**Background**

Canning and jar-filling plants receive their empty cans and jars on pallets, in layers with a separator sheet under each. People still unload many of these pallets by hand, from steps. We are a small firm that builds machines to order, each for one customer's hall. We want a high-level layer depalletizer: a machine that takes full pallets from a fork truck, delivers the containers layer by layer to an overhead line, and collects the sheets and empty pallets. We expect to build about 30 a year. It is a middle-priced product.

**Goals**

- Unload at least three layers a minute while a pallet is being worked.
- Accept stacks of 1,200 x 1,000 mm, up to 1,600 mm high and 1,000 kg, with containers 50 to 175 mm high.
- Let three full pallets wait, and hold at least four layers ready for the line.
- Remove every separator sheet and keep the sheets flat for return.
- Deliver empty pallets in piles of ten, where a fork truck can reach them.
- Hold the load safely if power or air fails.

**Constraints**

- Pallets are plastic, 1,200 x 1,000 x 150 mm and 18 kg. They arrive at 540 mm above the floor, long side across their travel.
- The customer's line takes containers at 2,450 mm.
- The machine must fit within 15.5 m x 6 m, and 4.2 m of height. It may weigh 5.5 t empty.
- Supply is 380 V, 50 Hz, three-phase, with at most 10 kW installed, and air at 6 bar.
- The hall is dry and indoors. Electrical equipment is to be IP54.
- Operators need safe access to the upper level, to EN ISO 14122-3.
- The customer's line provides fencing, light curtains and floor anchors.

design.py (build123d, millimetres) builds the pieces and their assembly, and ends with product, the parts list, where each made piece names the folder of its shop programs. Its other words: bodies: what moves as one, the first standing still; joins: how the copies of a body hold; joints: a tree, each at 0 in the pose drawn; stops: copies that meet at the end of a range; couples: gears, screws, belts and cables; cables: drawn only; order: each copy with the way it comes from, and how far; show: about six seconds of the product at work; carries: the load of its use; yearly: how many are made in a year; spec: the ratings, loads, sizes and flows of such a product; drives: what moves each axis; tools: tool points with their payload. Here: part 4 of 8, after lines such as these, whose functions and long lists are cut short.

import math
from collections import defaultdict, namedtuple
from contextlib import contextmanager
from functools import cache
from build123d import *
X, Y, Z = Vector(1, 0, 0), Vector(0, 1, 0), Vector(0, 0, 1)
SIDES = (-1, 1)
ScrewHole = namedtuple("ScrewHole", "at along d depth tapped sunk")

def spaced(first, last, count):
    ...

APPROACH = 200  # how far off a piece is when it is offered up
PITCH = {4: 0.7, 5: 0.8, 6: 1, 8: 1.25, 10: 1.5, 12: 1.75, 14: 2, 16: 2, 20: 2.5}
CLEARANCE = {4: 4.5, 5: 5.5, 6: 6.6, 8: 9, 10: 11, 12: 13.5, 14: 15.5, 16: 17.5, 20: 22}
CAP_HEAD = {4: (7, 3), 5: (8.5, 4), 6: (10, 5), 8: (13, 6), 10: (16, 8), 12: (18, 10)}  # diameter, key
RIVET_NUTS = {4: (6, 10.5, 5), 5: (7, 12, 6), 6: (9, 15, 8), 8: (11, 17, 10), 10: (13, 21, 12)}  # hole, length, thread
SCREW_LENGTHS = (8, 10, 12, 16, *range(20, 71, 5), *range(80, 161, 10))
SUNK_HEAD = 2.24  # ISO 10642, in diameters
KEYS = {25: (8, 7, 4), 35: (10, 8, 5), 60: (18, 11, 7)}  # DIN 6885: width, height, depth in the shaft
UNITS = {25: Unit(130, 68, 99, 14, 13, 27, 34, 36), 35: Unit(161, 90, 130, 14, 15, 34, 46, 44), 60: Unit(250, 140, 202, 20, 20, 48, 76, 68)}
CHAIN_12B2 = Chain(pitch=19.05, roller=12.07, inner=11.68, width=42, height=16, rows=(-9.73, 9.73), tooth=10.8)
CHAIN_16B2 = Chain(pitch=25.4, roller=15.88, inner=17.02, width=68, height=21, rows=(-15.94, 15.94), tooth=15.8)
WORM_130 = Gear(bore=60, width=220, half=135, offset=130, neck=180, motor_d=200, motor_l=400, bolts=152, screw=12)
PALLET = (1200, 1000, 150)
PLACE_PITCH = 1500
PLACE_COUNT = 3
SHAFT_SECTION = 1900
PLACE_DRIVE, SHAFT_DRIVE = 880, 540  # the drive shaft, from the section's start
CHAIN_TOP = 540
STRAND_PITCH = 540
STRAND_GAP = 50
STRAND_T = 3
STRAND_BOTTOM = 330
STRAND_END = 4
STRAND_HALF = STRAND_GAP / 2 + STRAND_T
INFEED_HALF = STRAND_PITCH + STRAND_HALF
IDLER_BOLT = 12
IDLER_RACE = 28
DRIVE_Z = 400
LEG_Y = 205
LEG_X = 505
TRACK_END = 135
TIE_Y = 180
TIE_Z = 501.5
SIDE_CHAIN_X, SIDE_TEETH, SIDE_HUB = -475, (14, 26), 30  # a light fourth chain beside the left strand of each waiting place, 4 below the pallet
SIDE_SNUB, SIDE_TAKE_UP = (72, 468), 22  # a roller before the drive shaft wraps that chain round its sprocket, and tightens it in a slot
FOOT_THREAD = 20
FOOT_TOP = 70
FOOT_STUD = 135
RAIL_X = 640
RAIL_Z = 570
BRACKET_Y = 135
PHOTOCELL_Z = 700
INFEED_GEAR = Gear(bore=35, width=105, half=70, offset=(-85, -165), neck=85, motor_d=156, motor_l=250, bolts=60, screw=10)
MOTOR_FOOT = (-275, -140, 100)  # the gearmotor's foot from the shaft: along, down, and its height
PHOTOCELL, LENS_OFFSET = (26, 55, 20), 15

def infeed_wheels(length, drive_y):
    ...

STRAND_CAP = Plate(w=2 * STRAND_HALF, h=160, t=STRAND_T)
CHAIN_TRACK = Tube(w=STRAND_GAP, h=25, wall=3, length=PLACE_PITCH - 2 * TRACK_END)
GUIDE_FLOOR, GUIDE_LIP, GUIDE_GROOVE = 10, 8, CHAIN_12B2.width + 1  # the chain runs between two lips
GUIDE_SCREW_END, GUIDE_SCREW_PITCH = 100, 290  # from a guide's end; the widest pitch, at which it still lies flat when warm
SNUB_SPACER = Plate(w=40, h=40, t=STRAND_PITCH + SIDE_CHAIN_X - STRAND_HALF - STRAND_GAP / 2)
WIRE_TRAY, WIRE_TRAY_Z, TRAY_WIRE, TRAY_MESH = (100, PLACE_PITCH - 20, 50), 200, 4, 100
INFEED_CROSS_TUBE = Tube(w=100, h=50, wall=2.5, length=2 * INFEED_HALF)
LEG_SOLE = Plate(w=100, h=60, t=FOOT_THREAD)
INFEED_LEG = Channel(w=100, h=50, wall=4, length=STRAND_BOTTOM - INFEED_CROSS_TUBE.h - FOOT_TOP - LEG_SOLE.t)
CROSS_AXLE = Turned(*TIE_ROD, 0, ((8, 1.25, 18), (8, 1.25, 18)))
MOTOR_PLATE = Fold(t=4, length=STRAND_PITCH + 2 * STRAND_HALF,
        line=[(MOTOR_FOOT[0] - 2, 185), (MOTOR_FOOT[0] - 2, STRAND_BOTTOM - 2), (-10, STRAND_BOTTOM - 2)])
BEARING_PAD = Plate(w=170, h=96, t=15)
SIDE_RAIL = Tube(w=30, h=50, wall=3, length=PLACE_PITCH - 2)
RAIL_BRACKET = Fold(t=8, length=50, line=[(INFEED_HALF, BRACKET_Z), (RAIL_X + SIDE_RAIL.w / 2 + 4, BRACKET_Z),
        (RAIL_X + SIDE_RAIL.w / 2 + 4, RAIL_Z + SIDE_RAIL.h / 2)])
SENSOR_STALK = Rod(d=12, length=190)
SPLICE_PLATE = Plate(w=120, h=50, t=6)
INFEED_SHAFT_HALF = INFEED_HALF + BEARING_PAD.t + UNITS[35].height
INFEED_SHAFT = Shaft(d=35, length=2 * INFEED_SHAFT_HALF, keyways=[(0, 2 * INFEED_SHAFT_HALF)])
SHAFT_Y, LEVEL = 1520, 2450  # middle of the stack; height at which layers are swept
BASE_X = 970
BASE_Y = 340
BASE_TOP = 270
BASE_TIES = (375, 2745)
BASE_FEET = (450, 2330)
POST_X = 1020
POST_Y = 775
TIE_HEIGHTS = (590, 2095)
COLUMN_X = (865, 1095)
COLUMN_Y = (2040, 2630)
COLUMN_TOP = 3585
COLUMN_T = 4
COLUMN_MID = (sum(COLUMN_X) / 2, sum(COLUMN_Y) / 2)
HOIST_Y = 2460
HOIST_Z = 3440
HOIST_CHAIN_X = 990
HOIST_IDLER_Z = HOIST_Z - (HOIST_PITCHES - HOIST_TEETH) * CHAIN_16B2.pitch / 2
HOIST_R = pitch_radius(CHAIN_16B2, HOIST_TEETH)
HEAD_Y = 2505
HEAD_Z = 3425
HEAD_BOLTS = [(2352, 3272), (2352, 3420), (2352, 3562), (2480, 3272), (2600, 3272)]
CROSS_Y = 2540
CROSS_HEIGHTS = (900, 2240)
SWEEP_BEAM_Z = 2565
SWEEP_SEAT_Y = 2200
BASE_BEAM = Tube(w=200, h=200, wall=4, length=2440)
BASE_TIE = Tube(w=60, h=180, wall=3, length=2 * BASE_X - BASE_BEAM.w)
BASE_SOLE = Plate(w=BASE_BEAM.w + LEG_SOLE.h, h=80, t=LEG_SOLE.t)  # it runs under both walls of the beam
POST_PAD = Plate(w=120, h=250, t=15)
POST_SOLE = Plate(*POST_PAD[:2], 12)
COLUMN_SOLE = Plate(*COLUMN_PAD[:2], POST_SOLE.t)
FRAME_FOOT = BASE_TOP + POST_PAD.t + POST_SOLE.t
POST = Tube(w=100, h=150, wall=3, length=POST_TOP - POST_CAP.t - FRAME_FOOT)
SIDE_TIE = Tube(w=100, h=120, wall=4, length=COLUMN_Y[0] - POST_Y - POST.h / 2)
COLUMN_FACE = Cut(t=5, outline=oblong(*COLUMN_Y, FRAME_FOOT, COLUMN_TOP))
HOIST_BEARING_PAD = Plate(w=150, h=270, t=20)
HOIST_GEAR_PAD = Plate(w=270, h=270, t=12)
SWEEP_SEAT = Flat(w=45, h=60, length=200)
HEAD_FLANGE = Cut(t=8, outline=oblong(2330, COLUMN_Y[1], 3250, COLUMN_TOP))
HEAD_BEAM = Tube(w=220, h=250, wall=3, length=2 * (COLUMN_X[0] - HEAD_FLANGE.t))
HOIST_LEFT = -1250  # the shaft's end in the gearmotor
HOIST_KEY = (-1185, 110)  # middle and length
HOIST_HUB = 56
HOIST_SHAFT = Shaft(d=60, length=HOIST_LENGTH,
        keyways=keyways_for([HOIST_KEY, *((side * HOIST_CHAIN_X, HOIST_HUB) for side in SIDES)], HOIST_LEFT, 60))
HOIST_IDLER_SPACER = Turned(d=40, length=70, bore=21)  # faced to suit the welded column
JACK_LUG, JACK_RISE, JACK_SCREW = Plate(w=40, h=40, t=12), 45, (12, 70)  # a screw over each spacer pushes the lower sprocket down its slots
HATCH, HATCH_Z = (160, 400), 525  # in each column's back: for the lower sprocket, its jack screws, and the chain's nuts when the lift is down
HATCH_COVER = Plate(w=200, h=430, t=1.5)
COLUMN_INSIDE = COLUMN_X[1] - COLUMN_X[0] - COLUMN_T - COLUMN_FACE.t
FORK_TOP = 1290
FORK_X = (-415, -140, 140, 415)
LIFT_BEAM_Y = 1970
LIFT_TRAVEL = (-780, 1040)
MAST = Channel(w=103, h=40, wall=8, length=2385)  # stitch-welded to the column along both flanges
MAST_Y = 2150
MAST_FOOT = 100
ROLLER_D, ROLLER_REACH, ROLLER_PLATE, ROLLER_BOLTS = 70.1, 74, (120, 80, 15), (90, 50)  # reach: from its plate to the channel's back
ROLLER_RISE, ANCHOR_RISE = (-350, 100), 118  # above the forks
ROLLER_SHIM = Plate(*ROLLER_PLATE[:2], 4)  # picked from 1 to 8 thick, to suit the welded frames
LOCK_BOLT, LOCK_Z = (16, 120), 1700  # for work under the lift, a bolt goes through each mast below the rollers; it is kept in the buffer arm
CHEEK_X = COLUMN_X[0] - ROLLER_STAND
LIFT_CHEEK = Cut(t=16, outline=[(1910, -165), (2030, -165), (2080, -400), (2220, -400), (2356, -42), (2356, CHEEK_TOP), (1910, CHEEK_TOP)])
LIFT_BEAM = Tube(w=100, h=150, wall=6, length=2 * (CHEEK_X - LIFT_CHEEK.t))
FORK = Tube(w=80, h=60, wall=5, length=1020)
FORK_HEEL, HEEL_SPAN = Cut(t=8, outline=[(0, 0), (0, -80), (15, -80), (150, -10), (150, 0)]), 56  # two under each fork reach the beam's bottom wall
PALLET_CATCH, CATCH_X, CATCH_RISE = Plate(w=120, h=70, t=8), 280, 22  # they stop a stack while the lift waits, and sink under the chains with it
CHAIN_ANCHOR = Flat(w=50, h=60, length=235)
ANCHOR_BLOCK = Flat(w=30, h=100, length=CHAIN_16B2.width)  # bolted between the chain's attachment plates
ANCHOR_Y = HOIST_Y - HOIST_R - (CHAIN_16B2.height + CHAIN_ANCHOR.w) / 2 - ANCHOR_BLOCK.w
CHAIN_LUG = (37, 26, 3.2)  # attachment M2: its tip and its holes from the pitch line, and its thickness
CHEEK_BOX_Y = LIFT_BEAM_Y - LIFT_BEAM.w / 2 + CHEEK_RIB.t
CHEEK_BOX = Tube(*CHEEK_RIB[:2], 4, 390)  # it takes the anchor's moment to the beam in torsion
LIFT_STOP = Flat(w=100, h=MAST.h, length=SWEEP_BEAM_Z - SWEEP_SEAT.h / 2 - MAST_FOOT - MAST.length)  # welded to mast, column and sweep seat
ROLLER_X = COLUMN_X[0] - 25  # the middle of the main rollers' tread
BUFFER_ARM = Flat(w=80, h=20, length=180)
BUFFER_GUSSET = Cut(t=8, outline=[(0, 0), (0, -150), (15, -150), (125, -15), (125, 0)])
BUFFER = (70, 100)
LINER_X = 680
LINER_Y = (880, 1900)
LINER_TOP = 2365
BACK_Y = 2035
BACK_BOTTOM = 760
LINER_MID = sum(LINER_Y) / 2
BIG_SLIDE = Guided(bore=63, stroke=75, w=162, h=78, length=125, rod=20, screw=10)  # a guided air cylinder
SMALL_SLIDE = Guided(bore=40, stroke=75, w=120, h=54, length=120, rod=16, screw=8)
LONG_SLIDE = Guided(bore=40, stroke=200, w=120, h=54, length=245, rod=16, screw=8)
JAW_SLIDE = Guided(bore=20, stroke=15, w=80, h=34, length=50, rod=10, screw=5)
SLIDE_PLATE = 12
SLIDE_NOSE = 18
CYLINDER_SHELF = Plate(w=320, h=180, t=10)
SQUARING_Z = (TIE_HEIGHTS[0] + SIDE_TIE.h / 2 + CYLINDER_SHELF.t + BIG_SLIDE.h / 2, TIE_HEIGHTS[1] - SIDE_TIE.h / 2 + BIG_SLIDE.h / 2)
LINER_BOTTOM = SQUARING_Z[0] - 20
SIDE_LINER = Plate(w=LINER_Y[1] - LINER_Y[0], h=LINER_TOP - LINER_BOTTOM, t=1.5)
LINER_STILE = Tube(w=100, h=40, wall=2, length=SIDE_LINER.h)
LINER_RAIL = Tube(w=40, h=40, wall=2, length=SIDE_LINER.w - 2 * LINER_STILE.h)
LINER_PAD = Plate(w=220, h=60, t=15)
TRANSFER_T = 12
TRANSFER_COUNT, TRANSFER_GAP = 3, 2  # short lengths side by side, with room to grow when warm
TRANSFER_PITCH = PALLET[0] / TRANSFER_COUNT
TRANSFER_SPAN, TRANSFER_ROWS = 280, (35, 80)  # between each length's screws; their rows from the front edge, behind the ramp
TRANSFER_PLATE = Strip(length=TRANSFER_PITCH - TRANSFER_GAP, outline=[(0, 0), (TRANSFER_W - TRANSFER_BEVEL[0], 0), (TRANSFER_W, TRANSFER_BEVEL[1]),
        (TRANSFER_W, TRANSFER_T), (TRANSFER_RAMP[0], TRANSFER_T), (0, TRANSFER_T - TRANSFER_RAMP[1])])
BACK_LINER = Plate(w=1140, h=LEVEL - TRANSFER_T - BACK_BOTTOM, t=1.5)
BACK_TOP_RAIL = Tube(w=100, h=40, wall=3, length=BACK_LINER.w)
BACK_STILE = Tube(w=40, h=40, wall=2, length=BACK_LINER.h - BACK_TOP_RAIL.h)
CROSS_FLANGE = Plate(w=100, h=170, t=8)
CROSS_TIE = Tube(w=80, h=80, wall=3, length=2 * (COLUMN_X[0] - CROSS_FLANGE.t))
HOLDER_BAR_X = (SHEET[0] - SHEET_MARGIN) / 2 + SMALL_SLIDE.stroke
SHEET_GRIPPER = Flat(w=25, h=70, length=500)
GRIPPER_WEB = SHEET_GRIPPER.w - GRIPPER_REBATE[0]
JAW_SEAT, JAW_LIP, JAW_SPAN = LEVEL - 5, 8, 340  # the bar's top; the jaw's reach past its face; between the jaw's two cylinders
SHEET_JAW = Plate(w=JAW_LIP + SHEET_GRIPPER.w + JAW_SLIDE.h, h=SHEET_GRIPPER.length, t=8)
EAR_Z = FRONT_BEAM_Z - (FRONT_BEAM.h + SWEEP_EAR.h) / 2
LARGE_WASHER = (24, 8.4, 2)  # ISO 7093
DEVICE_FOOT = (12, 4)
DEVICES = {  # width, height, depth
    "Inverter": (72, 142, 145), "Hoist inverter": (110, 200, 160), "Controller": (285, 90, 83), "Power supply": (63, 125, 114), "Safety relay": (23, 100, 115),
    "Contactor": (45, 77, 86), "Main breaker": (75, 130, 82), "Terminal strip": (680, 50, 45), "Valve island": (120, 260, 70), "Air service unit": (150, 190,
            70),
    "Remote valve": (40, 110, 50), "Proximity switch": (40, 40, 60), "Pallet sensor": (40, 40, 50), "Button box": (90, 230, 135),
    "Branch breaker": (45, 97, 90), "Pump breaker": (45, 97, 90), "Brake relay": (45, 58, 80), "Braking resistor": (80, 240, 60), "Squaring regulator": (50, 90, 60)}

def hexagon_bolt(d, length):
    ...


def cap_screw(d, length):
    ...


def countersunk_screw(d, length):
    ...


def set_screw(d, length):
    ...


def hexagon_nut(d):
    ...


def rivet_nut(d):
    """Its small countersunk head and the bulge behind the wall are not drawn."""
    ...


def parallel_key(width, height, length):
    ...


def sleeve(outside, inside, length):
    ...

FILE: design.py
def make_bolt_m8x20():
    return hexagon_bolt(8, 20)


def make_bolt_m8x25():
    return hexagon_bolt(8, 25)


def make_bolt_m8x30():
    return hexagon_bolt(8, 30)


def make_bolt_m8x80():
    return hexagon_bolt(8, 80)


def make_bolt_m10x20():
    return hexagon_bolt(10, 20)


def make_bolt_m10x30():
    return hexagon_bolt(10, 30)


def make_bolt_m12x25():
    return hexagon_bolt(12, 25)


def make_bolt_m12x30():
    return hexagon_bolt(12, 30)


def make_bolt_m12x35():
    return hexagon_bolt(12, 35)


def make_bolt_m12x70():
    return hexagon_bolt(12, 70)


def make_bolt_m12x80():
    return hexagon_bolt(12, 80)


def make_bolt_m12x100():
    return hexagon_bolt(12, 100)


def make_bolt_m12x140():
    return hexagon_bolt(12, 140)


def make_bolt_m14x25():
    return hexagon_bolt(14, 25)


def make_bolt_m14x30():
    return hexagon_bolt(14, 30)


def make_bolt_m16x120():
    return hexagon_bolt(16, 120)


def make_bolt_m20x40():
    return hexagon_bolt(20, 40)


def make_bolt_m20x260():
    return hexagon_bolt(20, 260)


def make_cap_screw_m4x8():
    return cap_screw(4, 8)


def make_cap_screw_m4x16():
    return cap_screw(4, 16)


def make_cap_screw_m5x16():
    return cap_screw(5, 16)


def make_cap_screw_m5x20():
    return cap_screw(5, 20)


def make_cap_screw_m5x25():
    return cap_screw(5, 25)


def make_cap_screw_m5x45():
    return cap_screw(5, 45)


def make_cap_screw_m5x65():
    return cap_screw(5, 65)


def make_cap_screw_m6x20():
    return cap_screw(6, 20)


def make_cap_screw_m6x25():
    return cap_screw(6, 25)


def make_cap_screw_m6x70():
    return cap_screw(6, 70)


def make_cap_screw_m6x80():
    return cap_screw(6, 80)


def make_cap_screw_m8x20():
    return cap_screw(8, 20)


def make_cap_screw_m8x30():
    return cap_screw(8, 30)


def make_cap_screw_m8x65():
    return cap_screw(8, 65)


def make_cap_screw_m8x70():
    return cap_screw(8, 70)


def make_cap_screw_m8x90():
    return cap_screw(8, 90)


def make_cap_screw_m10x25():
    return cap_screw(10, 25)


def make_cap_screw_m10x90():
    return cap_screw(10, 90)


def make_cap_screw_m12x25():
    return cap_screw(12, 25)


def make_cap_screw_m12x40():
    return cap_screw(12, 40)


def make_countersunk_screw_m4x16():
    return countersunk_screw(4, 16)


def make_countersunk_screw_m5x16():
    return countersunk_screw(5, 16)


def make_countersunk_screw_m6x25():
    return countersunk_screw(6, 25)


def make_countersunk_screw_m8x25():
    return countersunk_screw(8, 25)


def make_key_8x7x25():
    return parallel_key(8, 7, 25)


def make_key_8x7x50():
    return parallel_key(8, 7, 50)


def make_key_8x7x70():
    return parallel_key(8, 7, 70)


def make_key_10x8x28():
    return parallel_key(10, 8, 28)


def make_key_10x8x45():
    return parallel_key(10, 8, 45)


def make_key_10x8x90():
    return parallel_key(10, 8, 90)


def make_key_18x11x56():
    return parallel_key(18, 11, 56)


def make_key_18x11x110():
    return parallel_key(18, 11, 110)


def make_nut_m4():
    return hexagon_nut(4)


def make_nut_m8():
    return hexagon_nut(8)


def make_nut_m10():
    return hexagon_nut(10)


def make_nut_m12():
    return hexagon_nut(12)


def make_nut_m20():
    return hexagon_nut(20)


def make_large_washer_m8():
    with BuildPart() as piece:
        add(sleeve(*LARGE_WASHER))
    return piece.part


def make_rivet_nut_m4():
    return rivet_nut(4)


def make_rivet_nut_m5():
    return rivet_nut(5)


def make_rivet_nut_m6():
    return rivet_nut(6)


def make_rivet_nut_m8():
    return rivet_nut(8)


def make_rivet_nut_m10():
    return rivet_nut(10)


def make_set_screw_m6x6():
    return set_screw(6, 6)


def make_set_screw_m6x10():
    return set_screw(6, 10)


# The assembly is written down as it is built: each copy's place, body, joins and step.
PLACES, HOLES, BODIES = defaultdict(list), defaultdict(set), defaultdict(list, frame=[])
JOINS, JOINTS, COUPLES, DRIVES, CABLES, ORDER = [], [], [], [], [], []
steps, bodies = [ORDER], ["frame"]


def at(x, y, z, along=Z, across=None):
    """A place whose z runs `along`. Its x is `across`, or else level, so that its y points up."""
    across = across if across is not None else X if abs(along.Z) == 1 else Z.cross(along)
    return Plane((x, y, z), x_dir=across, z_dir=along).location


def flank(side, inner, thickness):
    """Where a plate begins whose inner face stands `inner` off the centre line."""
    return inner if side > 0 else -inner - thickness


def grid(across, along=0, centre=(0, 0)):
    return sorted({(centre[0] + i * across / 2, centre[1] + j * along / 2) for i in SIDES for j in SIDES})


def place_of(copy):
    piece, _, number = copy.rpartition("-")
    return PLACES[piece][int(number) - 1]


def axis_of(place):
    return Plane(place).z_dir


def rounded(vector):
    return tuple(round(value, 4) + 0.0 for value in vector)


def copy_of(piece, place, body=None):
    PLACES[piece].append(place)
    name = f"{piece}-{len(PLACES[piece])}"
    BODIES[body or bodies[-1]].append(name)
    return name


def step(names, way):
    """way: the direction that they come from, the whole move, or a list of moves from their place outward."""
    if isinstance(way, list):
        steps[-1].append({"put": list(names), "path": [rounded(move) for move in way]})
    else:
        steps[-1].append({"put": list(names), "from": rounded(way.normalized()), "travel": round(way.length) if way.length > 2 else APPROACH})


def put(piece, place, *partners, way=Z, join="weld", body=None):
    name = copy_of(piece, place, body)
    step([name], way)
    JOINS.extend([name, partner, join] for partner in partners)
    return name


def put_unit(fixed, moving, place, body, way, shift=Pos()):
    """The fixed and the moving part of one bought unit."""
    names = copy_of(fixed, place), copy_of(moving, place * shift, body)
    step(names, way)
    return names


@contextmanager
def group(name, way=Z):
    """What is built aside, and then put in as one."""
    steps.append([])
    yield
    built = steps.pop()
    steps[-1].append({"group": name, "steps": built})
    step(["@" + name], way)


@contextmanager
def on(body):
    bodies.append(body)
    yield
    bodies.pop()


def drill(copy, mouth, d, depth, tapped=False, sunk=0):
    """Notes a hole in the copy's piece. It runs down the -z of the place `mouth`."""
    local = Plane(place_of(copy).inverse() * mouth)
    holes, hole = HOLES[copy.rpartition("-")[0]], ScrewHole(rounded(local.origin), rounded(-local.z_dir), d, depth, tapped, sunk)
    if hole._replace(at=rounded(local.origin - local.z_dir * depth), along=rounded(local.z_dir)) not in holes:
        holes.add(hole)


def brings(entry, copy):
    return copy in entry.get("put", []) or any(brings(inner, copy) for inner in entry.get("steps", []))


def rivet_nuts(d, mouths, wall, thickness, before=None):
    """Flush rivet nuts, for a wall that is thinner than the thread's diameter. before: the piece that will cover them."""
    outside, length, _ = RIVET_NUTS[d]
    body = next(body for body, members in BODIES.items() if wall in members)
    nuts = [copy_of(f"Rivet nut M{d}", mouth, body) for mouth in mouths]
    for nut, mouth in zip(nuts, mouths):
        drill(wall, mouth, outside, thickness)
        JOINS.append([nut, wall, "crimp"])
    step(nuts, axis_of(mouths[0]) * 2 * length)
    if before:
        steps[-1].insert(next(k for k, entry in enumerate(steps[-1]) if brings(entry, before)), steps[-1].pop())


def screws(kind, d, length, face, points, through, into=None, then=None):
    """A pattern of screws whose heads bear on `face`.

    through: (copy, thickness) of each layer. into: the copy, and its thickness unless it has a thread; or else nuts. then: their further way out.
    """
    heads = [face * Pos(*point) for point in points]
    step([copy_of(f"{kind} M{d}x{length}", head) for head in heads], [axis_of(face) * (length + 3 * d), *then] if then else axis_of(face) * (length + d))
    grip = 0
    for copy, thickness in through:
        for head in heads if copy else []:
            drill(copy, head * Pos(0, 0, -grip), CLEARANCE[d], thickness, sunk=SUNK_HEAD * d * (kind == "Countersunk screw" and not grip))
        grip += thickness
    mouths = [head * Pos(0, 0, -grip) for head in heads]
    if not into:
        step([copy_of(f"Nut M{d}", mouth * Rot(180, 0, 0)) for mouth in mouths], -axis_of(face) * (length - grip + 2))
    elif into[1:] and into[1] < d:
        rivet_nuts(d, mouths, *into, before=through[-1][0])
    elif into[1:]:
        for mouth in mouths:
            drill(into[0], mouth, d, into[1], tapped=True)


def screw_length(most):
    return max(length for length in SCREW_LENGTHS if length <= most)


def tube_screws(d, length, face, points, tube, across, wall, through=(), into=None, then=()):
    """Cap screws that clamp a tube's far wall. They go in by wider holes in its near wall, at `face`."""
    for point in points:
        drill(tube, face * Pos(*point), CAP_HEAD[d][0] + 3, wall)
    screws("Cap screw", d, length, face * Pos(0, 0, wall - across), points, [(tube, wall), *through], into, [axis_of(face) * (across + APPROACH / 2), *then])


def end_cap(piece, tube, length=0):
    """Closes a tube at its start or, given its length, at its end."""
    mouth = place_of(tube) * (Pos(0, 0, length) if length else Rot(180, 0, 0))
    return put(piece, mouth, tube, way=axis_of(mouth))


def mount(piece, place, wall, thickness, way=None, then=None):
    """A control unit, screwed on by its two lugs."""
    unit = put(piece, place, way=way or axis_of(place))
    screws("Cap screw", 4, 8 if thickness >= 4 else 16, place * Pos(0, 0, DEVICE_FOOT[1]), grid(0, DEVICES[piece][1] + DEVICE_FOOT[0]),
            [(unit, DEVICE_FOOT[1])], (wall, thickness), then)
    return unit


def grub(hub, centre, way, shaft_d, hub_d, body):
    """A set screw through a hub onto its shaft."""
    d, length = 6, 6 if hub_d - shaft_d < 20 else 10
    radial = Plane(centre.position, z_dir=way).location
    put(f"Set screw M{d}x{length}", radial * Pos(0, 0, shaft_d / 2 + length), way=way * 2 * length, body=body)
    drill(hub, radial * Pos(0, 0, hub_d / 2), d, (hub_d - shaft_d) / 2 + 1, tapped=True)


def key(centre, d, length, body, way):
    width, height, depth = KEYS[d]
    return put(f"Key {width}x{height}x{length}", centre * Pos(d / 2 - depth, 0, 0), way=way, body=body)


def key_under(hub, centre, d, length, body, shift):
    """A key in a closed keyway. The hub waits beside it on the shaft, and is then slid over it."""
    key(centre, d, length, body, Plane(centre).x_dir)
    steps[-1][-1]["aside"] = {hub: rounded(shift)}


def grub_on_key(hub, centre, d, hub_d, body):
    _, height, depth = KEYS[d]
    grub(hub, centre, Plane(centre).x_dir, d + 2 * (height - depth), hub_d, body)


def flange_bearing(d, place, wall, thickness, body, reach=Z, way=None, lock=True, proud=2):
    """A bearing unit, bolted to a wall and locked on its shaft from the side `reach`. proud: how far its bolts may stand out behind."""
    unit = UNITS[d]
    turn = place.inverse() * Plane(place.position, x_dir=reach, z_dir=axis_of(place)).location
    housing, ring = put_unit(f"Bearing {d} housing", f"Bearing {d} ring", place, body, way or axis_of(place), turn)
    screws("Bolt", unit.screw, screw_length(unit.flange + thickness + proud), place * Pos(0, 0, unit.flange), grid(unit.bolts), [(housing, unit.flange)],
            (wall, thickness), [way] if way else None)
    if lock:
        lock_ring(ring, d, body)
    return ring


def lock_ring(ring, d, body):
    grub(ring, place_of(ring) * Pos(0, 0, UNITS[d].height - 4.5), Plane(place_of(ring)).x_dir, d, UNITS[d].ring, body)


def worm_drive(piece, gear, place, wall, thickness, body, face=0, spacers=None, keyway=0, then=None):
    """A worm gearmotor, bolted by its near (0) or far (1) face through a wall."""
    seat = place * Pos(0, 0, gear.width) if face else place * Rot(180, 0, 0)
    pattern, gap = grid(gear.bolts, gear.bolts), spacers[1] if spacers else 0
    if spacers:
        step([copy_of(spacers[0], seat * Pos(*point)) for point in pattern], -axis_of(seat))
    unit = put_unit(piece, piece + " hub", place, body, -axis_of(seat) * (gear.width + 50), Rot(0, 0, keyway))
    screws("Bolt", gear.screw, screw_length(thickness + gap + 2 * gear.screw - 1), seat * Pos(0, 0, thickness + gap), pattern,
            [(wall, thickness), (None, gap)], (unit[0], 2 * gear.screw), then)
    return unit


def joint(name, place, axis, travel=None, **more):
    """A slide over `travel`, or else a hinge that turns all round. It moves the body of the same name."""
    JOINTS.append({"name": name, "type": "slide" if travel else "hinge", "on": bodies[-1], "moves": name, "at": rounded(place.position), "axis": rounded(axis),
            **({"range": list(travel)} if travel else {}), **more})


def wind(piece, place):
    """A chain or belt. It is laid round its wheels open, and closed by its connecting link, hinge pin or clamp; it is drawn still."""
    name = copy_of(piece, place, "frame")
    steps[-1].append({"put": [name], "in_place": "wound"})
    return name


def pulls(slide, shaft, radius, wheel, clamp, belt):
    """A carriage that is fixed to a run of two chains or belts. The couple names one, with the fixing in place of a second wheel."""
    COUPLES.append({"follows": shaft, "drive": slide, "ratio": math.degrees(1 / radius), "between": [wheel, clamp], "belt": belt})


def drive(name, by, rated, peak, speed, brake=False):
    DRIVES.append({"joint": name, "by": list(by), "rated": rated, "peak": peak, "speed": speed, "brake": brake})


def threads(piece):
    tapped = [{"male": False, "d": hole.d, "pitch": PITCH[hole.d], "from": hole.at, "to": rounded(Vector(hole.at) + Vector(hole.along) * hole.depth)}
            for hole in sorted(HOLES[piece]) if hole.tapped]
    return {"threads": tapped} if tapped else {}


def made(piece, stock, turned=None):
    entry = {"folder": piece.lower().replace(" ", "_"), "material": stock[0], "finish": stock[1], **threads(piece)}
    for tap, face, way in zip(turned.taps, (0, turned.length), (1, -1)) if turned else []:
        if tap:
            entry.setdefault("threads", []).append({"male": False, "d": tap[0], "pitch": tap[1], "from": (0, 0, face), "to": (0, 0, face + way * tap[2])})
    return entry


def bought(piece, name, material, finish, grams, stud=None, **more):
    """stud: diameter, start, end and, if fine, pitch of a male thread along z."""
    entry = {"bought": name, "material": material, "finish": finish, "grams": grams, **threads(piece), **more}
    if stud:
        entry.setdefault("threads", []).append({"male": True, "d": stud[0], "pitch": stud[3] if stud[3:] else PITCH[stud[0]], "from": (0, 0, stud[1]),
                "to": (0, 0, stud[2])})
    return entry


def bought_rivet_nut(d):
    outside, length, thread = RIVET_NUTS[d]
    inside = {"male": False, "d": d, "pitch": PITCH[d], "from": (0, 0, thread - length), "to": (0, 0, -length)}
    return bought(f"Rivet nut M{d}", f"blind rivet nut M{d}, knurled, small countersunk head", "steel", "zinc steel",
            round(0.006 * (outside ** 2 - d ** 2) * length, 1), threads=[inside])


def copies(piece, shape):
    return [place * shape for place in PLACES[piece]]


def foot(piece, sole, lock=1, offset=0):
    """A levelling screw in its sole plate, with a lock nut above (1) or below (-1)."""
    x, y, z = (place_of(sole) * Pos(offset, 0)).position
    drill(sole, at(x, y, z, -Z), FOOT_THREAD, LEG_SOLE.t, tapped=True)
    if lock > 0:
        put(piece, at(x, y, 0), way=-Z)
        put(f"Nut M{FOOT_THREAD}", at(x, y, z + LEG_SOLE.t), way=Z * (FOOT_STUD - FOOT_TOP))
    else:
        with group(f"foot at {x:g}, {y:g}", -Z):
            put(piece, at(x, y, 0))
            put(f"Nut M{FOOT_THREAD}", at(x, y, z, -Z))


def photocell(stalk, looks, drop=PHOTOCELL[2] / 2):
    """Clipped to its stalk, `drop` below the top."""
    return put("Photocell", at(*(place_of(stalk).position - Z * drop), Z, looks), stalk, join="clamp")


def infeed_strand(name, x, y0, length, pieces):
    """Two side plates, welded to the chain's track."""
    with group(name):
        track = put(pieces["track"], at(x, y0 + TRACK_END, CHAIN_TOP - CHAIN_12B2.height - GUIDE_FLOOR - CHAIN_TRACK.h / 2, Y))
        sides = [put(pieces["side"], at(x + flank(side, STRAND_GAP / 2, STRAND_T), y0, 0, X), track, way=X * side) for side in SIDES]
        for y, way in ((y0 + STRAND_END, -Y), (y0 + length - STRAND_END, Y)):
            put("Strand cap", at(x, y, STRAND_BOTTOM + STRAND_CAP.h / 2, way), *sides, way=way)
    return track, sides


def strand_idlers(name, x, y0, wheels, sides, hand):
    """The end sprockets and snub rollers of one strand. Gives each one's joint, wheel, and whether it runs outside the loop."""
    idlers = []
    for k, (y, z, radius) in enumerate(wheels[:2] + wheels[3:], 1):
        idler, snub = f"{name} idler {k} at {x}", radius < 0
        way = [Y * -hand * 200, -Z * APPROACH] if snub and (y - wheels[2][0]) * hand < 0 else -Z if snub else Z
        _, wheel = put_unit(*(("Snub race", "Snub roller") if snub else ("Idler race", "Idler sprocket")), at(x, y0 + y, z, X), idler, way)
        screws("Bolt", IDLER_BOLT, 70, at(x + STRAND_HALF, y0 + y, z, X), [(0, 0)], [(sides[1], STRAND_T), (None, STRAND_GAP), (sides[0], STRAND_T)],
                then=[X * 60, -Z * APPROACH] if x < 0 else None)
        joint(idler, place_of(wheel), -X)
        idlers.append((idler, wheel, snub))
    return idlers


def side_chain(name, y0, axles_y, driver, tracks, sides):
    idlers = {}
    for y in axles_y:
        idler = f"{name} side idler {len(idlers) + 1}"
        with group(idler):
            axle = put("Cross axle", at(-STRAND_HALF, y, TIE_Z, -X))
            race, idlers[idler] = put_unit("Side idler race", "Side idler", at(SIDE_CHAIN_X, y, TIE_Z, X), idler, -X)
            grub(race, at(SIDE_CHAIN_X + 15, y, TIE_Z), Z, CROSS_AXLE.d, IDLER_RACE, "frame")
        joint(idler, place_of(race), -X)
        for side, x in zip(SIDES, (-STRAND_PITCH, 0)):
            outer, inner = sides[x][::-side]
            screws("Cap screw", 8, 70, at(x + side * STRAND_HALF, y, TIE_Z, X * side), [(0, 0)],
                    [(outer, STRAND_T), (tracks[x], STRAND_GAP), (inner, STRAND_T)], (axle,))
    snub, on_bolt = f"{name} side snub", lambda x: at(x, y0 + PLACE_DRIVE - SIDE_SNUB[0], SIDE_SNUB[1], X)
    spacer = put("Snub spacer", on_bolt(STRAND_HALF - STRAND_PITCH))
    _, roller = put_unit("Snub race", "Snub roller", on_bolt(SIDE_CHAIN_X), snub, Z)
    screws("Bolt", IDLER_BOLT, 80, on_bolt(SIDE_CHAIN_X + STRAND_GAP / 2), [(0, 0)],
            [(None, STRAND_GAP), (spacer, SNUB_SPACER.t), (sides[-STRAND_PITCH][1], STRAND_T)])
    joint(snub, place_of(roller), -X)
    chain = wind("Side chain", at(SIDE_CHAIN_X, y0, 0, X))
    COUPLES.append({"follows": snub, "drive": name, "between": [roller, driver], "belt": chain, "crossed": True})
    COUPLES.extend({"follows": idler, "drive": name, "between": [wheel, driver], "belt": chain} for idler, wheel in idlers.items())

def infeed_section(name, y0, length, drive_y, hand, pieces):
    """hand: 1 at a waiting place, where the gearmotor hangs before the drive shaft; -1 in the shaft, where it hangs behind it."""
    shaft_y, wheels, strands = y0 + drive_y, infeed_wheels(length, drive_y), (-STRAND_PITCH, 0, STRAND_PITCH)
    on_shaft = lambda x: at(x, shaft_y, DRIVE_Z, X, -Z)
    legs_y, brackets_y = (y0 + LEG_Y, y0 + length - LEG_Y), (y0 + BRACKET_Y, y0 + length - BRACKET_Y)
    guide_span = length - 2 * (TRACK_END + GUIDE_SCREW_END)
    guide_screws = [(0, y) for y in spaced(-guide_span / 2, guide_span / 2, math.ceil(guide_span / GUIDE_SCREW_PITCH) + 1)]
    joint(name, on_shaft(0), -X)
    with group(name, Z if hand > 0 else [Z * 300, -Y * 2000]):
        # the welded frame
        plate = put("Motor plate", at((STRAND_PITCH - hand * MOTOR_PLATE.length) / 2, shaft_y, 0, X * hand))
        tracks, sides, pads, brackets, stalks, legs, soles = {}, {}, {}, {}, [], {}, {}
        for x in strands:
            tracks[x], sides[x] = infeed_strand(f"{name} strand at {x}", x, y0, length, pieces)
            JOINS.extend([side, plate, "weld"] for side in sides[x] if x >= 0)
            out = -1 if x < 0 else 1
            pads[x] = put("Bearing pad", at(x + out * STRAND_HALF, shaft_y, DRIVE_Z, X * out), sides[x][out > 0], way=X * out)
        for y in legs_y:
            cross = put("Infeed cross tube", at(-INFEED_HALF, y, STRAND_BOTTOM - INFEED_CROSS_TUBE.h / 2, X), *sum(sides.values(), []), way=-Z)
            for side in SIDES:
                leg = legs[side, y] = put("Infeed leg", at(side * LEG_X, y, FOOT_TOP + LEG_SOLE.t, Z, Y * -side), cross, way=-Z)
                x = side * (LEG_X + LEG_SOLE.h / 2)
                soles[x, y] = put("Leg sole", at(x, y, FOOT_TOP, Z, Y), leg, way=-Z)
        axles_y = [y0 + TIE_Y, y0 + length - TIE_Y] if hand > 0 else [y0 + TIE_Y]
        if hand < 0:
            put("Tie rod", at(-STRAND_HALF, axles_y[0], TIE_Z, -X), sides[0][0], sides[-STRAND_PITCH][1])
        for y, end in zip(axles_y, SIDES):
            put("Tie rod", at(STRAND_HALF, y - end * 20, TIE_Z, X), sides[0][1], sides[STRAND_PITCH][0])
        for y in brackets_y:
            for side in SIDES:
                brackets[side, y] = put("Rail bracket", at(0, y + side * RAIL_BRACKET.length / 2, 0, Y * -side), sides[side * STRAND_PITCH][side > 0],
                        way=X * side)
            if hand > 0:
                x = -(RAIL_X + SIDE_RAIL.w / 2 + RAIL_BRACKET.t + SENSOR_STALK.d / 2)
                stalks.append(put("Sensor stalk", at(x, y + 19, PHOTOCELL_Z + PHOTOCELL[2] / 2, -Z), brackets[-1, y], way=-X))
        for sole in soles.values():
            foot("Levelling foot", sole)

        # the drive: the shaft is pushed through the sprockets and the gearmotor, over their keys
        gear_x = STRAND_PITCH - STRAND_HALF - 20 - INFEED_GEAR.width / 2 if hand > 0 else 185
        gear_place = at(gear_x - hand * INFEED_GEAR.width / 2, shaft_y, DRIVE_Z, X * hand)
        from_below = [Y * hand * 48, -Z * APPROACH]
        middle_ring = flange_bearing(INFEED_SHAFT.d, place_of(pads[0]) * Pos(0, 0, BEARING_PAD.t), pads[0], BEARING_PAD.t, name, lock=False)
        unit = put_unit("Infeed gearmotor", "Infeed gearmotor hub", gear_place, name, from_below, Rot(0, 0, -90))
        screws("Bolt", INFEED_GEAR.screw, 20, at(gear_x, shaft_y + hand * (MOTOR_FOOT[0] - MOTOR_PLATE.t), DRIVE_Z + MOTOR_FOOT[1], Y * -hand),
                grid(INFEED_GEAR.bolts, INFEED_GEAR.bolts), [(plate, MOTOR_PLATE.t)], (unit[0], 20))
        drive(name, unit, 175, 290, 168)
        key(on_shaft(gear_x - hand * 22), INFEED_SHAFT.d, 90, name, X * -hand * 100)
        sprockets = {}
        for x in strands:
            with group(f"{name} sprocket at {x}", from_below):
                sprockets[x] = put("Infeed sprocket", on_shaft(x), body=name)
                key(on_shaft(x), INFEED_SHAFT.d, 45, name, X)
        if hand > 0:
            with group(f"{name} side sprocket", -Z):
                side_sprocket = put("Side sprocket", on_shaft(SIDE_CHAIN_X), body=name)
                key(on_shaft(SIDE_CHAIN_X), INFEED_SHAFT.d, 28, name, X)
        put("Infeed shaft", on_shaft(-INFEED_SHAFT_HALF), way=X * INFEED_SHAFT.length, body=name)
        if hand > 0:
            grub_on_key(side_sprocket, on_shaft(SIDE_CHAIN_X + 9), INFEED_SHAFT.d, 94, name)
            side_chain(name, y0, axles_y, side_sprocket, tracks, sides)
        grub_on_key(unit[1], on_shaft(gear_x - hand * (INFEED_GEAR.width / 2 + 8)), INFEED_SHAFT.d, 1.6 * INFEED_GEAR.bore, name)
        for x in strands:
            grub_on_key(sprockets[x], on_shaft(x), INFEED_SHAFT.d, 88, name)
            if x:
                flange_bearing(INFEED_SHAFT.d, place_of(pads[x]) * Pos(0, 0, BEARING_PAD.t), pads[x], BEARING_PAD.t, name)
            else:
                lock_ring(middle_ring, INFEED_SHAFT.d, name)
            guide_top = CHAIN_TOP - CHAIN_12B2.height
            guide = put(pieces["guide"], at(x, y0 + TRACK_END, guide_top - GUIDE_FLOOR, Y))
            screws("Countersunk screw", 6, 25, at(x, y0 + length / 2, guide_top), guide_screws, [(guide, GUIDE_FLOOR)], (tracks[x], CHAIN_TRACK.wall))
            idlers = strand_idlers(name, x, y0, wheels, sides[x], hand)
            chain = wind(pieces["chain"], at(x, y0, 0, X))
            COUPLES.extend({"follows": idler, "drive": name, "between": [wheel, sprockets[x]], "belt": chain, "crossed": outside}
                    for idler, wheel, outside in idlers)

        for side in SIDES:
            mouths = {y: at(side * (RAIL_X + SIDE_RAIL.w / 2), y, RAIL_Z, X * side) for y in brackets_y}
            with group(f"{name} rail {side}"):
                rail = put(pieces["rail"], at(side * RAIL_X, y0 + length / 2 - side * (length / 2 - 1), RAIL_Z, Y * side))
                rivet_nuts(6, list(mouths.values()), rail, SIDE_RAIL.wall)
            for y, mouth in mouths.items():
                screws("Cap screw", 6, 25, mouth * Pos(0, 0, RAIL_BRACKET.t), [(0, 0)], [(brackets[side, y], RAIL_BRACKET.t)], (rail,))
        for stalk in stalks:
            photocell(stalk, X)
        if hand > 0:
            tray = put("Wire tray", at(-LEG_X, y0 + length / 2, WIRE_TRAY_Z), way=[X * 60, -Z * 300])
            for y in legs_y:
                screws("Cap screw", 4, 8, at(TRAY_WIRE - LEG_X, y, WIRE_TRAY_Z + WIRE_TRAY[2] / 2, X), [(0, 0)], [(tray, TRAY_WIRE)], (legs[-1, y], INFEED_LEG.wall))
    return {side: sides[side * STRAND_PITCH][side < 0] for side in SIDES}


def build_infeed():
    short = {"side": "Strand side", "track": "Chain track", "guide": "Chain guide", "chain": "Infeed chain", "rail": "Side rail"}
    shaft = infeed_section("shaft conveyor", 0, SHAFT_SECTION, SHAFT_DRIVE, -1,
            {role: "Long " + piece.lower() for role, piece in short.items()})
    starts = [(k - PLACE_COUNT) * PLACE_PITCH for k in range(PLACE_COUNT)]
    walls = [infeed_section(f"infeed {k}", y, PLACE_PITCH, PLACE_DRIVE, 1, short) for k, y in enumerate(starts, 1)]
    for y, *pair in zip(starts, walls, [*walls[1:], shaft]):
        for side in SIDES:
            seat = at(side * (STRAND_PITCH - STRAND_HALF), y + PLACE_PITCH, STRAND_BOTTOM + SPLICE_PLATE.h / 2, X * -side, Y)
            splice = put("Splice plate", seat, way=X * -side)
            for end, wall in zip(SIDES, pair):
                screws("Bolt", 10, 20, seat * Pos(0, 0, SPLICE_PLATE.t), [(end * SPLICE_PLATE.w / 3, 0)], [(splice, SPLICE_PLATE.t), (wall[side], STRAND_T)])


def guided_cylinder(slide, place, shelf, thickness, body, out=0, way=None):
    """A guided cylinder, screwed down on its shelf; `place` is the middle of its head plate's face when drawn in, and it stands `out` from there."""
    piece = {BIG_SLIDE: "Big slide", SMALL_SLIDE: "Small slide", LONG_SLIDE: "Long slide", JAW_SLIDE: "Jaw slide"}[slide]
    origin = place * Pos(0, 0, -SLIDE_NOSE)
    top = origin * Pos(0, slide.h / 2, -slide.length / 2) * Rot(-90, 0, 0)
    unit = put_unit(piece, piece + " rod", origin, body, way or axis_of(top), Pos(0, 0, out))
    across = slide.bore / 2 + slide.w / 2 - 1.5 * slide.rod
    screws("Cap screw", slide.screw, screw_length(slide.h + thickness + 2), top, grid(across, slide.length / 2), [(unit[0], slide.h)], (shelf, thickness))
    return unit


def head_pattern(slide):
    return grid(slide.w + 2.4 * slide.screw)


def head_screws(slide, rod, *load):
    """load: the copy, and its thickness unless it has rivet nuts."""
    back = place_of(rod) * Pos(0, 0, SLIDE_NOSE - SLIDE_PLATE) * Rot(180, 0, 0)
    reach = 1.6 * slide.screw if load[1:] else RIVET_NUTS[slide.screw][1] + 2
    screws("Cap screw", slide.screw, screw_length(SLIDE_PLATE + reach), back, head_pattern(slide), [(rod, SLIDE_PLATE)], load)


def combined_bearing(place, cheek, thickness):
    shim = put("Roller shim", place, way=axis_of(place))
    roller = put("Combined bearing", place * Pos(0, 0, ROLLER_SHIM.t), way=axis_of(place))
    screws("Bolt", 12, screw_length(thickness + ROLLER_SHIM.t + ROLLER_PLATE[2]), place * Pos(0, 0, -thickness) * Rot(180, 0, 0), grid(*ROLLER_BOLTS),
            [(cheek, thickness), (shim, ROLLER_SHIM.t)], (roller, ROLLER_PLATE[2]))


def boxed_bearing(place, cheek, box):
    """An upper roller of the lift, whose screws go in through the cheek's box."""
    shim = put("Roller shim", place, way=axis_of(place))
    roller = put("Combined bearing", place * Pos(0, 0, ROLLER_SHIM.t), way=axis_of(place))
    tube_screws(12, 40, place * Pos(0, 0, -LIFT_CHEEK.t - CHEEK_BOX.w) * Rot(180, 0, 0), grid(*ROLLER_BOLTS), box, CHEEK_BOX.w, CHEEK_BOX.wall,
            [(cheek, LIFT_CHEEK.t), (shim, ROLLER_SHIM.t)], (roller, ROLLER_PLATE[2]))


def build_base():
    z, pads = BASE_TOP - BASE_BEAM.h / 2, {}
    ties = [put("Base tie", at(-BASE_TIE.length / 2, y, z, X)) for y in BASE_TIES[:1]]
    beams = [put("Base beam", at(side * BASE_X, BASE_Y, z, Y), *ties, way=X * side) for side in SIDES]
    put("Base tie", at(-BASE_TIE.length / 2, BASE_TIES[1], z, X), *beams)
    soles, arms = [], []
    for side, beam in zip(SIDES, beams):
        for end in (0, BASE_BEAM.length):
            end_cap("Base cap", beam, end)
        pads[side] = put("Post pad", at(side * POST_X, POST_Y, BASE_TOP), beam), put("Column pad", at(side * COLUMN_MID[0], COLUMN_MID[1], BASE_TOP), beam)
        soles += [put("Base sole", at(side * (BASE_X + LEG_SOLE.h / 2), y, BASE_TOP - BASE_BEAM.h - BASE_SOLE.t, Z, X * side), beam, way=-Z) for y in BASE_FEET]
        arms.append(put("Buffer arm", at(side * BASE_TIE.length / 2, LIFT_BEAM_Y, BASE_TOP - BUFFER_ARM.h, X * -side), beam, way=X * -side))
        put("Buffer gusset", at(side * BASE_TIE.length / 2, LIFT_BEAM_Y - side * BUFFER_GUSSET.t / 2, BASE_TOP - 1.5 * BUFFER_ARM.h, Y * side), beam, arms[-1],
                way=X * -side)
    for sole in soles:
        foot("Plate foot", sole, offset=BASE_BEAM.w / 2)
    for arm in arms:
        seat = at(*(place_of(arm) * Pos(0, BUFFER_ARM.h / 2, BUFFER_ARM.length - BUFFER[0] / 2)).position)
        drill(arm, seat, 12, BUFFER_ARM.h, tapped=True)
        put("Lift buffer", seat)
        keeper = at(*(place_of(arm) * Pos(BUFFER_ARM.w / 4, BUFFER_ARM.h / 2, BUFFER_ARM.w / 2)).position)
        drill(arm, keeper, LOCK_BOLT[0], BUFFER_ARM.h, tapped=True)
        put("Bolt M{}x{}".format(*LOCK_BOLT), keeper)
    return pads


def build_carriage():
    joint("lift", at(0, MAST_Y, FORK_TOP), Z, LIFT_TRAVEL)
    with group("lift carriage"), on("lift"):
        beam = put("Lift beam", at(-LIFT_BEAM.length / 2, LIFT_BEAM_Y, FORK_TOP - LIFT_BEAM.h / 2, X))
        forks = [put("Fork", at(x, LIFT_BEAM_Y - LIFT_BEAM.w / 2, FORK_TOP - FORK.h / 2, -Y), beam) for x in FORK_X]
        cheeks = {side: put("Lift cheek", at(flank(side, CHEEK_X - LIFT_CHEEK.t, LIFT_CHEEK.t), 0, FORK_TOP, X), beam) for side in SIDES}
        for x, fork in zip(FORK_X, forks):
            for side in SIDES:
                put("Fork heel", at(x + (side * HEEL_SPAN + FORK_HEEL.t) / 2, LIFT_BEAM_Y - LIFT_BEAM.w / 2, FORK_TOP - FORK.h, -X), fork, beam, way=-Z)
        boxes = {}
        for side in SIDES:
            put("Pallet catch", at(side * CATCH_X, LIFT_BEAM_Y + LIFT_BEAM.w / 2, FORK_TOP + CATCH_RISE - PALLET_CATCH.h / 2, Y), beam, way=Y)
            boxes[side] = put("Cheek box", at(side * (LIFT_BEAM.length - CHEEK_BOX.w) / 2, CHEEK_BOX_Y, FORK_TOP + CHEEK_BOX.h / 2, Y, X * side), beam, cheeks[side])
            JOINS.extend([end_cap("Cheek rib", boxes[side], end), cheeks[side], "weld"] for end in (0, CHEEK_BOX.length))
        arms = {side: put("Chain anchor", at(side * CHEEK_X, ANCHOR_Y, FORK_TOP + ANCHOR_RISE, X * side, Y), cheeks[side]) for side in SIDES}
        block_y = ANCHOR_Y + (CHAIN_ANCHOR.w + ANCHOR_BLOCK.w) / 2
        anchors = {side: put("Anchor block", at(side * (HOIST_CHAIN_X - ANCHOR_BLOCK.length / 2), block_y, FORK_TOP + ANCHOR_RISE, X * side, Y), arms[side],
                way=Y) for side in SIDES}
        for side in SIDES:
            lower, upper = [at(side * CHEEK_X, MAST_Y, FORK_TOP + rise, X * side) for rise in ROLLER_RISE]
            combined_bearing(lower, cheeks[side], LIFT_CHEEK.t)
            boxed_bearing(upper, cheeks[side], boxes[side])
    return forks, anchors


def side_frame(side, pads):
    out, parts = X * side, {}
    with group(f"side frame {side}", [Z * 200, out * 400]):
        face = parts["face"] = put("Column face", at(flank(side, COLUMN_X[0], COLUMN_FACE.t), 0, 0, X))
        parts["inner pad"] = put("Hoist bearing pad", at(side * (COLUMN_X[0] + COLUMN_FACE.t), HOIST_Y, HOIST_Z, out), face, way=out)
        jack_lug = lambda x, wall, way: put("Jack lug", at(side * x, HOIST_Y, HOIST_IDLER_Z + JACK_RISE), wall, way=way)
        parts["jack lugs"] = [jack_lug(COLUMN_X[0] + COLUMN_FACE.t + JACK_LUG.w / 2, face, out)]
        guide = put("Lift guide", at(side * COLUMN_X[0], MAST_Y, MAST_FOOT, Z, Y * side), face, way=-out)
        drill(guide, at(side * ROLLER_X, MAST_Y - MAST.w / 2, LOCK_Z, -Y), CLEARANCE[LOCK_BOLT[0]], MAST.w)
        stop = put("Lift stop", at(side * (COLUMN_X[0] - LIFT_STOP.h / 2), MAST_Y, MAST_FOOT + MAST.length, Z, Y * side), face, guide, way=-out)
        parts["seat"] = put("Sweep seat", at(side * (COLUMN_X[0] - SWEEP_SEAT.w / 2), SWEEP_SEAT_Y - side * SWEEP_SEAT.length / 2, SWEEP_BEAM_Z, Y * side),
                face, stop, way=-out)
        with group(f"column {side}", out):
            shell = parts["shell"] = put("Right column" if side > 0 else "Left column", at(0, COLUMN_MID[1], FRAME_FOOT, Z, out), face)
            parts["jack lugs"].append(jack_lug(COLUMN_X[1] - COLUMN_T - JACK_LUG.w / 2, shell, -out))
        parts["outer pad"] = put("Hoist bearing pad" if side > 0 else "Hoist gear pad", at(side * COLUMN_X[1], HOIST_Y, HOIST_Z, out), shell, way=out)
        column_sole = put("Column sole", at(side * COLUMN_MID[0], COLUMN_MID[1], FRAME_FOOT - COLUMN_SOLE.t), shell, face, way=-Z)
        ties = parts["ties"] = [put("Side tie", at(side * POST_X, POST_Y + POST.h / 2, z, Y), shell, way=-Y) for z in TIE_HEIGHTS]
        post = put("Post", at(side * POST_X, POST_Y, FRAME_FOOT), *ties, way=-Y)
        post_sole = put("Post sole", at(side * POST_X, POST_Y, FRAME_FOOT - POST_SOLE.t), post, way=-Z)
        end_cap("Post cap", post, POST.length)
        parts["ear pad"] = put("Ear pad", at(side * POST_X, POST_Y - POST.h / 2, EAR_Z, -Y), post, way=-Y)
        parts["shelves"] = [put("Cylinder shelf", at(side * (POST_X + (SIDE_TIE.w - CYLINDER_SHELF.w) / 2), LINER_MID, z - BIG_SLIDE.h / 2 - CYLINDER_SHELF.t,
                Z, out), tie, way=-out) for z, tie in zip(SQUARING_Z, ties)]
        seat = at(side * ROLLER_X, MAST_Y, MAST_FOOT + MAST.length, -Z)
        drill(stop, seat, 6, 12, tapped=True)
        put("End buffer", seat, way=[-Z * 15, -out * APPROACH])
    for sole, pad, plate in zip((post_sole, column_sole), pads, (POST_SOLE, COLUMN_SOLE)):
        screws("Bolt", 12, 25, place_of(sole) * Pos(0, 0, plate.t), grid(plate.w - 50, plate.h - 50), [(sole, plate.t)], (pad, POST_PAD.t))
    return parts


def jack_screw(lug):
    d, length = JACK_SCREW
    top = place_of(lug) * Pos(0, 0, JACK_LUG.t)
    drill(lug, top, d, JACK_LUG.t, tapped=True)
    with group(f"screw of {lug}", [Z * length, X * (math.copysign(COLUMN_MID[0], top.position.X) - top.position.X), Y * 500]):
        put(f"Bolt M{d}x{length}", place_of(lug) * Pos(0, 0, HOIST_IDLER_SPACER.d / 2 + length - JACK_RISE))
        put(f"Nut M{d}", top, way=-Z)


def build_hoist(frames, anchors):
    on_shaft = lambda x: at(x, HOIST_Y, HOIST_Z, X, Z)
    with group("head beam", Z * 400):
        beam = put("Head beam", at(-HEAD_BEAM.length / 2, HEAD_Y, HEAD_Z, X))
        flanges = {side: put("Head flange", at(flank(side, HEAD_BEAM.length / 2, HEAD_FLANGE.t), 0, 0, X), beam) for side in SIDES}
    for side in SIDES:
        screws("Bolt", 10, 30, at(side * HEAD_BEAM.length / 2, 0, 0, X * -side), [(-side * y, z) for y, z in HEAD_BOLTS], [(flanges[side], HEAD_FLANGE.t)],
                (frames[side]["face"], COLUMN_FACE.t))
    joint("hoist shaft", on_shaft(0), -X)
    seat = lambda pad: place_of(pad) * Pos(0, 0, HOIST_BEARING_PAD.t) * Rot(0, 0, 90)
    rings = [flange_bearing(HOIST_SHAFT.d, seat(frames[side]["inner pad"]), frames[side]["inner pad"], HOIST_BEARING_PAD.t, "hoist shaft", way=Z * 400,
            lock=False) for side in SIDES]
    sprockets = {side: put("Hoist sprocket", on_shaft(side * HOIST_CHAIN_X), way=Z * 300, body="hoist shaft") for side in SIDES}
    put("Hoist shaft", on_shaft(HOIST_LEFT), way=-X * HOIST_SHAFT.length, body="hoist shaft")
    for side, ring in zip(SIDES, rings):
        key_under(sprockets[side], on_shaft(side * HOIST_CHAIN_X), HOIST_SHAFT.d, HOIST_HUB, "hoist shaft", X * side * (HOIST_HUB + 5))
        lock_ring(ring, HOIST_SHAFT.d, "hoist shaft")
        grub_on_key(sprockets[side], on_shaft(side * HOIST_CHAIN_X), HOIST_SHAFT.d, 118, "hoist shaft")
    flange_bearing(HOIST_SHAFT.d, seat(frames[1]["outer pad"]), frames[1]["outer pad"], HOIST_BEARING_PAD.t, "hoist shaft", Y)
    key(on_shaft(HOIST_KEY[0]), HOIST_SHAFT.d, HOIST_KEY[1], "hoist shaft", Z)
    unit = worm_drive("Hoist gearmotor", WORM_130, at(-COLUMN_X[1] - HOIST_GEAR_PAD.t, HOIST_Y, HOIST_Z, -X, Y), frames[-1]["outer pad"], HOIST_GEAR_PAD.t,
            "hoist shaft", keyway=-90)
    drive("lift", unit, 17000, 26000, 125, brake=True)
    for side in SIDES:
        idler, middle = f"hoist idler {side}", side * (COLUMN_X[0] + COLUMN_FACE.t + COLUMN_INSIDE / 2)
        for end in SIDES:
            put("Hoist idler spacer", at(middle + end * COLUMN_INSIDE / 2, HOIST_Y, HOIST_IDLER_Z, X * -end), way=[X * -end * HOIST_IDLER_SPACER.length, Y * 500])
        _, wheel = put_unit("Hoist idler race", "Hoist idler", at(middle, HOIST_Y, HOIST_IDLER_Z, X), idler, Y * 500, Pos(0, 0, side * HOIST_CHAIN_X - middle))
        screws("Bolt", 20, 260, at(side * COLUMN_X[1], HOIST_Y, HOIST_IDLER_Z, X * side), [(0, 0)],
                [(frames[side]["shell"], COLUMN_T), (None, COLUMN_INSIDE), (frames[side]["face"], COLUMN_FACE.t)])
        joint(idler, place_of(wheel), -X)
        for lug in frames[side]["jack lugs"]:
            jack_screw(lug)
        chain = wind("Hoist chain", at(side * HOIST_CHAIN_X, 0, 0, X))
        beside = lambda end, link: at(side * (HOIST_CHAIN_X + flank(end, CHAIN_16B2.width / 2, CHAIN_LUG[2])), HOIST_Y - HOIST_R - CHAIN_LUG[1],
                FORK_TOP + ANCHOR_RISE + link * CHAIN_16B2.pitch, X * side, Y)
        with on("lift"):
            for link in SIDES:
                inner, outer = [put("Chain lug", beside(end, link), way=[X * side * end * 10, Z * COLUMN_TOP]) for end in SIDES]
                screws("Cap screw", 8, 90, place_of(inner) * Rot(180, 0, 0), grid(0, CHAIN_16B2.pitch),
                        [(inner, CHAIN_LUG[2]), (anchors[side], ANCHOR_BLOCK.length), (outer, CHAIN_LUG[2])], then=[X * -side * 400, Y * 600])
        cover = put("Hatch cover", at(side * COLUMN_MID[0], COLUMN_Y[1], HATCH_Z, Y), way=Y)
        screws("Cap screw", 4, 8, place_of(cover) * Pos(0, 0, HATCH_COVER.t), grid(HATCH[0] + 20, HATCH[1]), [(cover, HATCH_COVER.t)], (frames[side]["shell"], COLUMN_T))
        COUPLES.append({"follows": idler, "drive": "hoist shaft", "between": [wheel, sprockets[side]], "belt": chain})
    pulls("lift", "hoist shaft", HOIST_R, sprockets[1], anchors[1], chain)


def build_liners(frames):
    with group("back liner", Y * 900):
        sheet = put("Back liner", at(0, BACK_Y, BACK_BOTTOM + BACK_LINER.h / 2, Y))
        behind = BACK_Y + BACK_LINER.t
        top = put("Back top rail", at(-BACK_LINER.w / 2, behind + BACK_TOP_RAIL.w / 2, LEVEL - TRANSFER_T - BACK_TOP_RAIL.h / 2, X), sheet, way=Y)
        columns = spaced(40 - BACK_LINER.w / 2, BACK_LINER.w / 2 - 40, 3)
        stiles = [put("Back stile", at(x, behind + BACK_STILE.h / 2, BACK_BOTTOM), sheet, top, way=Y) for x in columns]
        flanges, ties = {}, []
        for z in CROSS_HEIGHTS:
            struts = [put("Back strut", at(x, behind + BACK_STILE.h, z, Y), stile, way=Y) for x, stile in zip(columns, stiles)]
            tie = put("Cross tie", at(-CROSS_TIE.length / 2, CROSS_Y, z, X), *struts, way=Y)
            flanges.update({(side, z): put("Cross flange", at(side * COLUMN_X[0], CROSS_Y, z, X * -side), tie, way=X * side) for side in SIDES})
            ties.append(tie)
        for x in spaced((TRANSFER_PITCH - PALLET[0]) / 2, (PALLET[0] - TRANSFER_PITCH) / 2, TRANSFER_COUNT):
            plate = put("Transfer plate", at(x - TRANSFER_PLATE.length / 2, BACK_Y, LEVEL - TRANSFER_T, X))
            screws("Countersunk screw", 6, 25, at(x, BACK_Y, LEVEL), [(side * TRANSFER_SPAN / 2, y) for side in SIDES for y in TRANSFER_ROWS],
                    [(plate, TRANSFER_T)], (top, BACK_TOP_RAIL.wall))
    for (side, z), flange in flanges.items():
        screws("Bolt", 10, 30, place_of(flange) * Pos(0, 0, CROSS_FLANGE.t), grid(0, CROSS_FLANGE.h - 40), [(flange, CROSS_FLANGE.t)],
                (frames[side]["face"], COLUMN_FACE.t))

    for side, name in zip(SIDES, ("left squaring plate", "right squaring plate")):
        out, behind = X * side, LINER_X + SIDE_LINER.t
        heads = [at(side * (behind + LINER_RAIL.w + LINER_PAD.t), LINER_MID, z, -out) for z in SQUARING_Z]
        joint(name, heads[0], -out, (0, BIG_SLIDE.stroke))
        units = [guided_cylinder(BIG_SLIDE, head, shelf, CYLINDER_SHELF.t, name) for head, shelf in zip(heads, frames[side]["shelves"])]
        drive(name, units[0], 2600, 3740, 100)  # both cylinders at 6 bar, though one is named; their own regulator is set to 1.5 bar for cans
        with on(name):
            with group(name, -out):
                sheet = put("Side liner", at(side * LINER_X, LINER_MID, LINER_BOTTOM + SIDE_LINER.h / 2, out))
                stiles = [put("Liner stile", at(side * (behind + LINER_STILE.w / 2), LINER_MID + end * (SIDE_LINER.w - LINER_STILE.h) / 2, LINER_BOTTOM),
                        sheet, way=out) for end in SIDES]
                rails = [put("Liner rail", at(side * (behind + LINER_RAIL.w / 2), LINER_Y[0] + LINER_STILE.h, z, Y), sheet, *stiles, way=out)
                        for z in (*SQUARING_Z, sum(SQUARING_Z) / 2, LINER_TOP - LINER_RAIL.h / 2)]
                pads = [put("Liner pad", head, rail, way=out) for head, rail in zip(heads, rails)]
            for unit, pad in zip(units, pads):
                head_screws(BIG_SLIDE, unit[1], pad, LINER_PAD.t)
    return ties[-1], CROSS_TIE


def sheet_jaw(name, side, gripper):
    """Two upright cylinders on the back of the bar pull the jaw down on it."""
    heads = [at(side * (HOLDER_BAR_X + SHEET_GRIPPER.w + JAW_SLIDE.h / 2), SHAFT_Y + end * JAW_SPAN / 2, JAW_SEAT, Z, Y * -side) for end in SIDES]
    joint(name, heads[0], -Z, (0, JAW_SLIDE.stroke))
    units = [guided_cylinder(JAW_SLIDE, head, gripper, GRIPPER_WEB, name, JAW_SLIDE.stroke, Z) for head in heads]
    drive(name, units[0], 200, 282, 100)  # both cylinders at 6 bar, though one is named
    with on(name):
        jaw = put("Sheet jaw", at(side * (HOLDER_BAR_X - JAW_LIP + SHEET_JAW.w / 2), SHAFT_Y, JAW_SEAT + JAW_SLIDE.stroke, Z, X * side))
        for unit in units:
            head_screws(JAW_SLIDE, unit[1], jaw, SHEET_JAW.t)
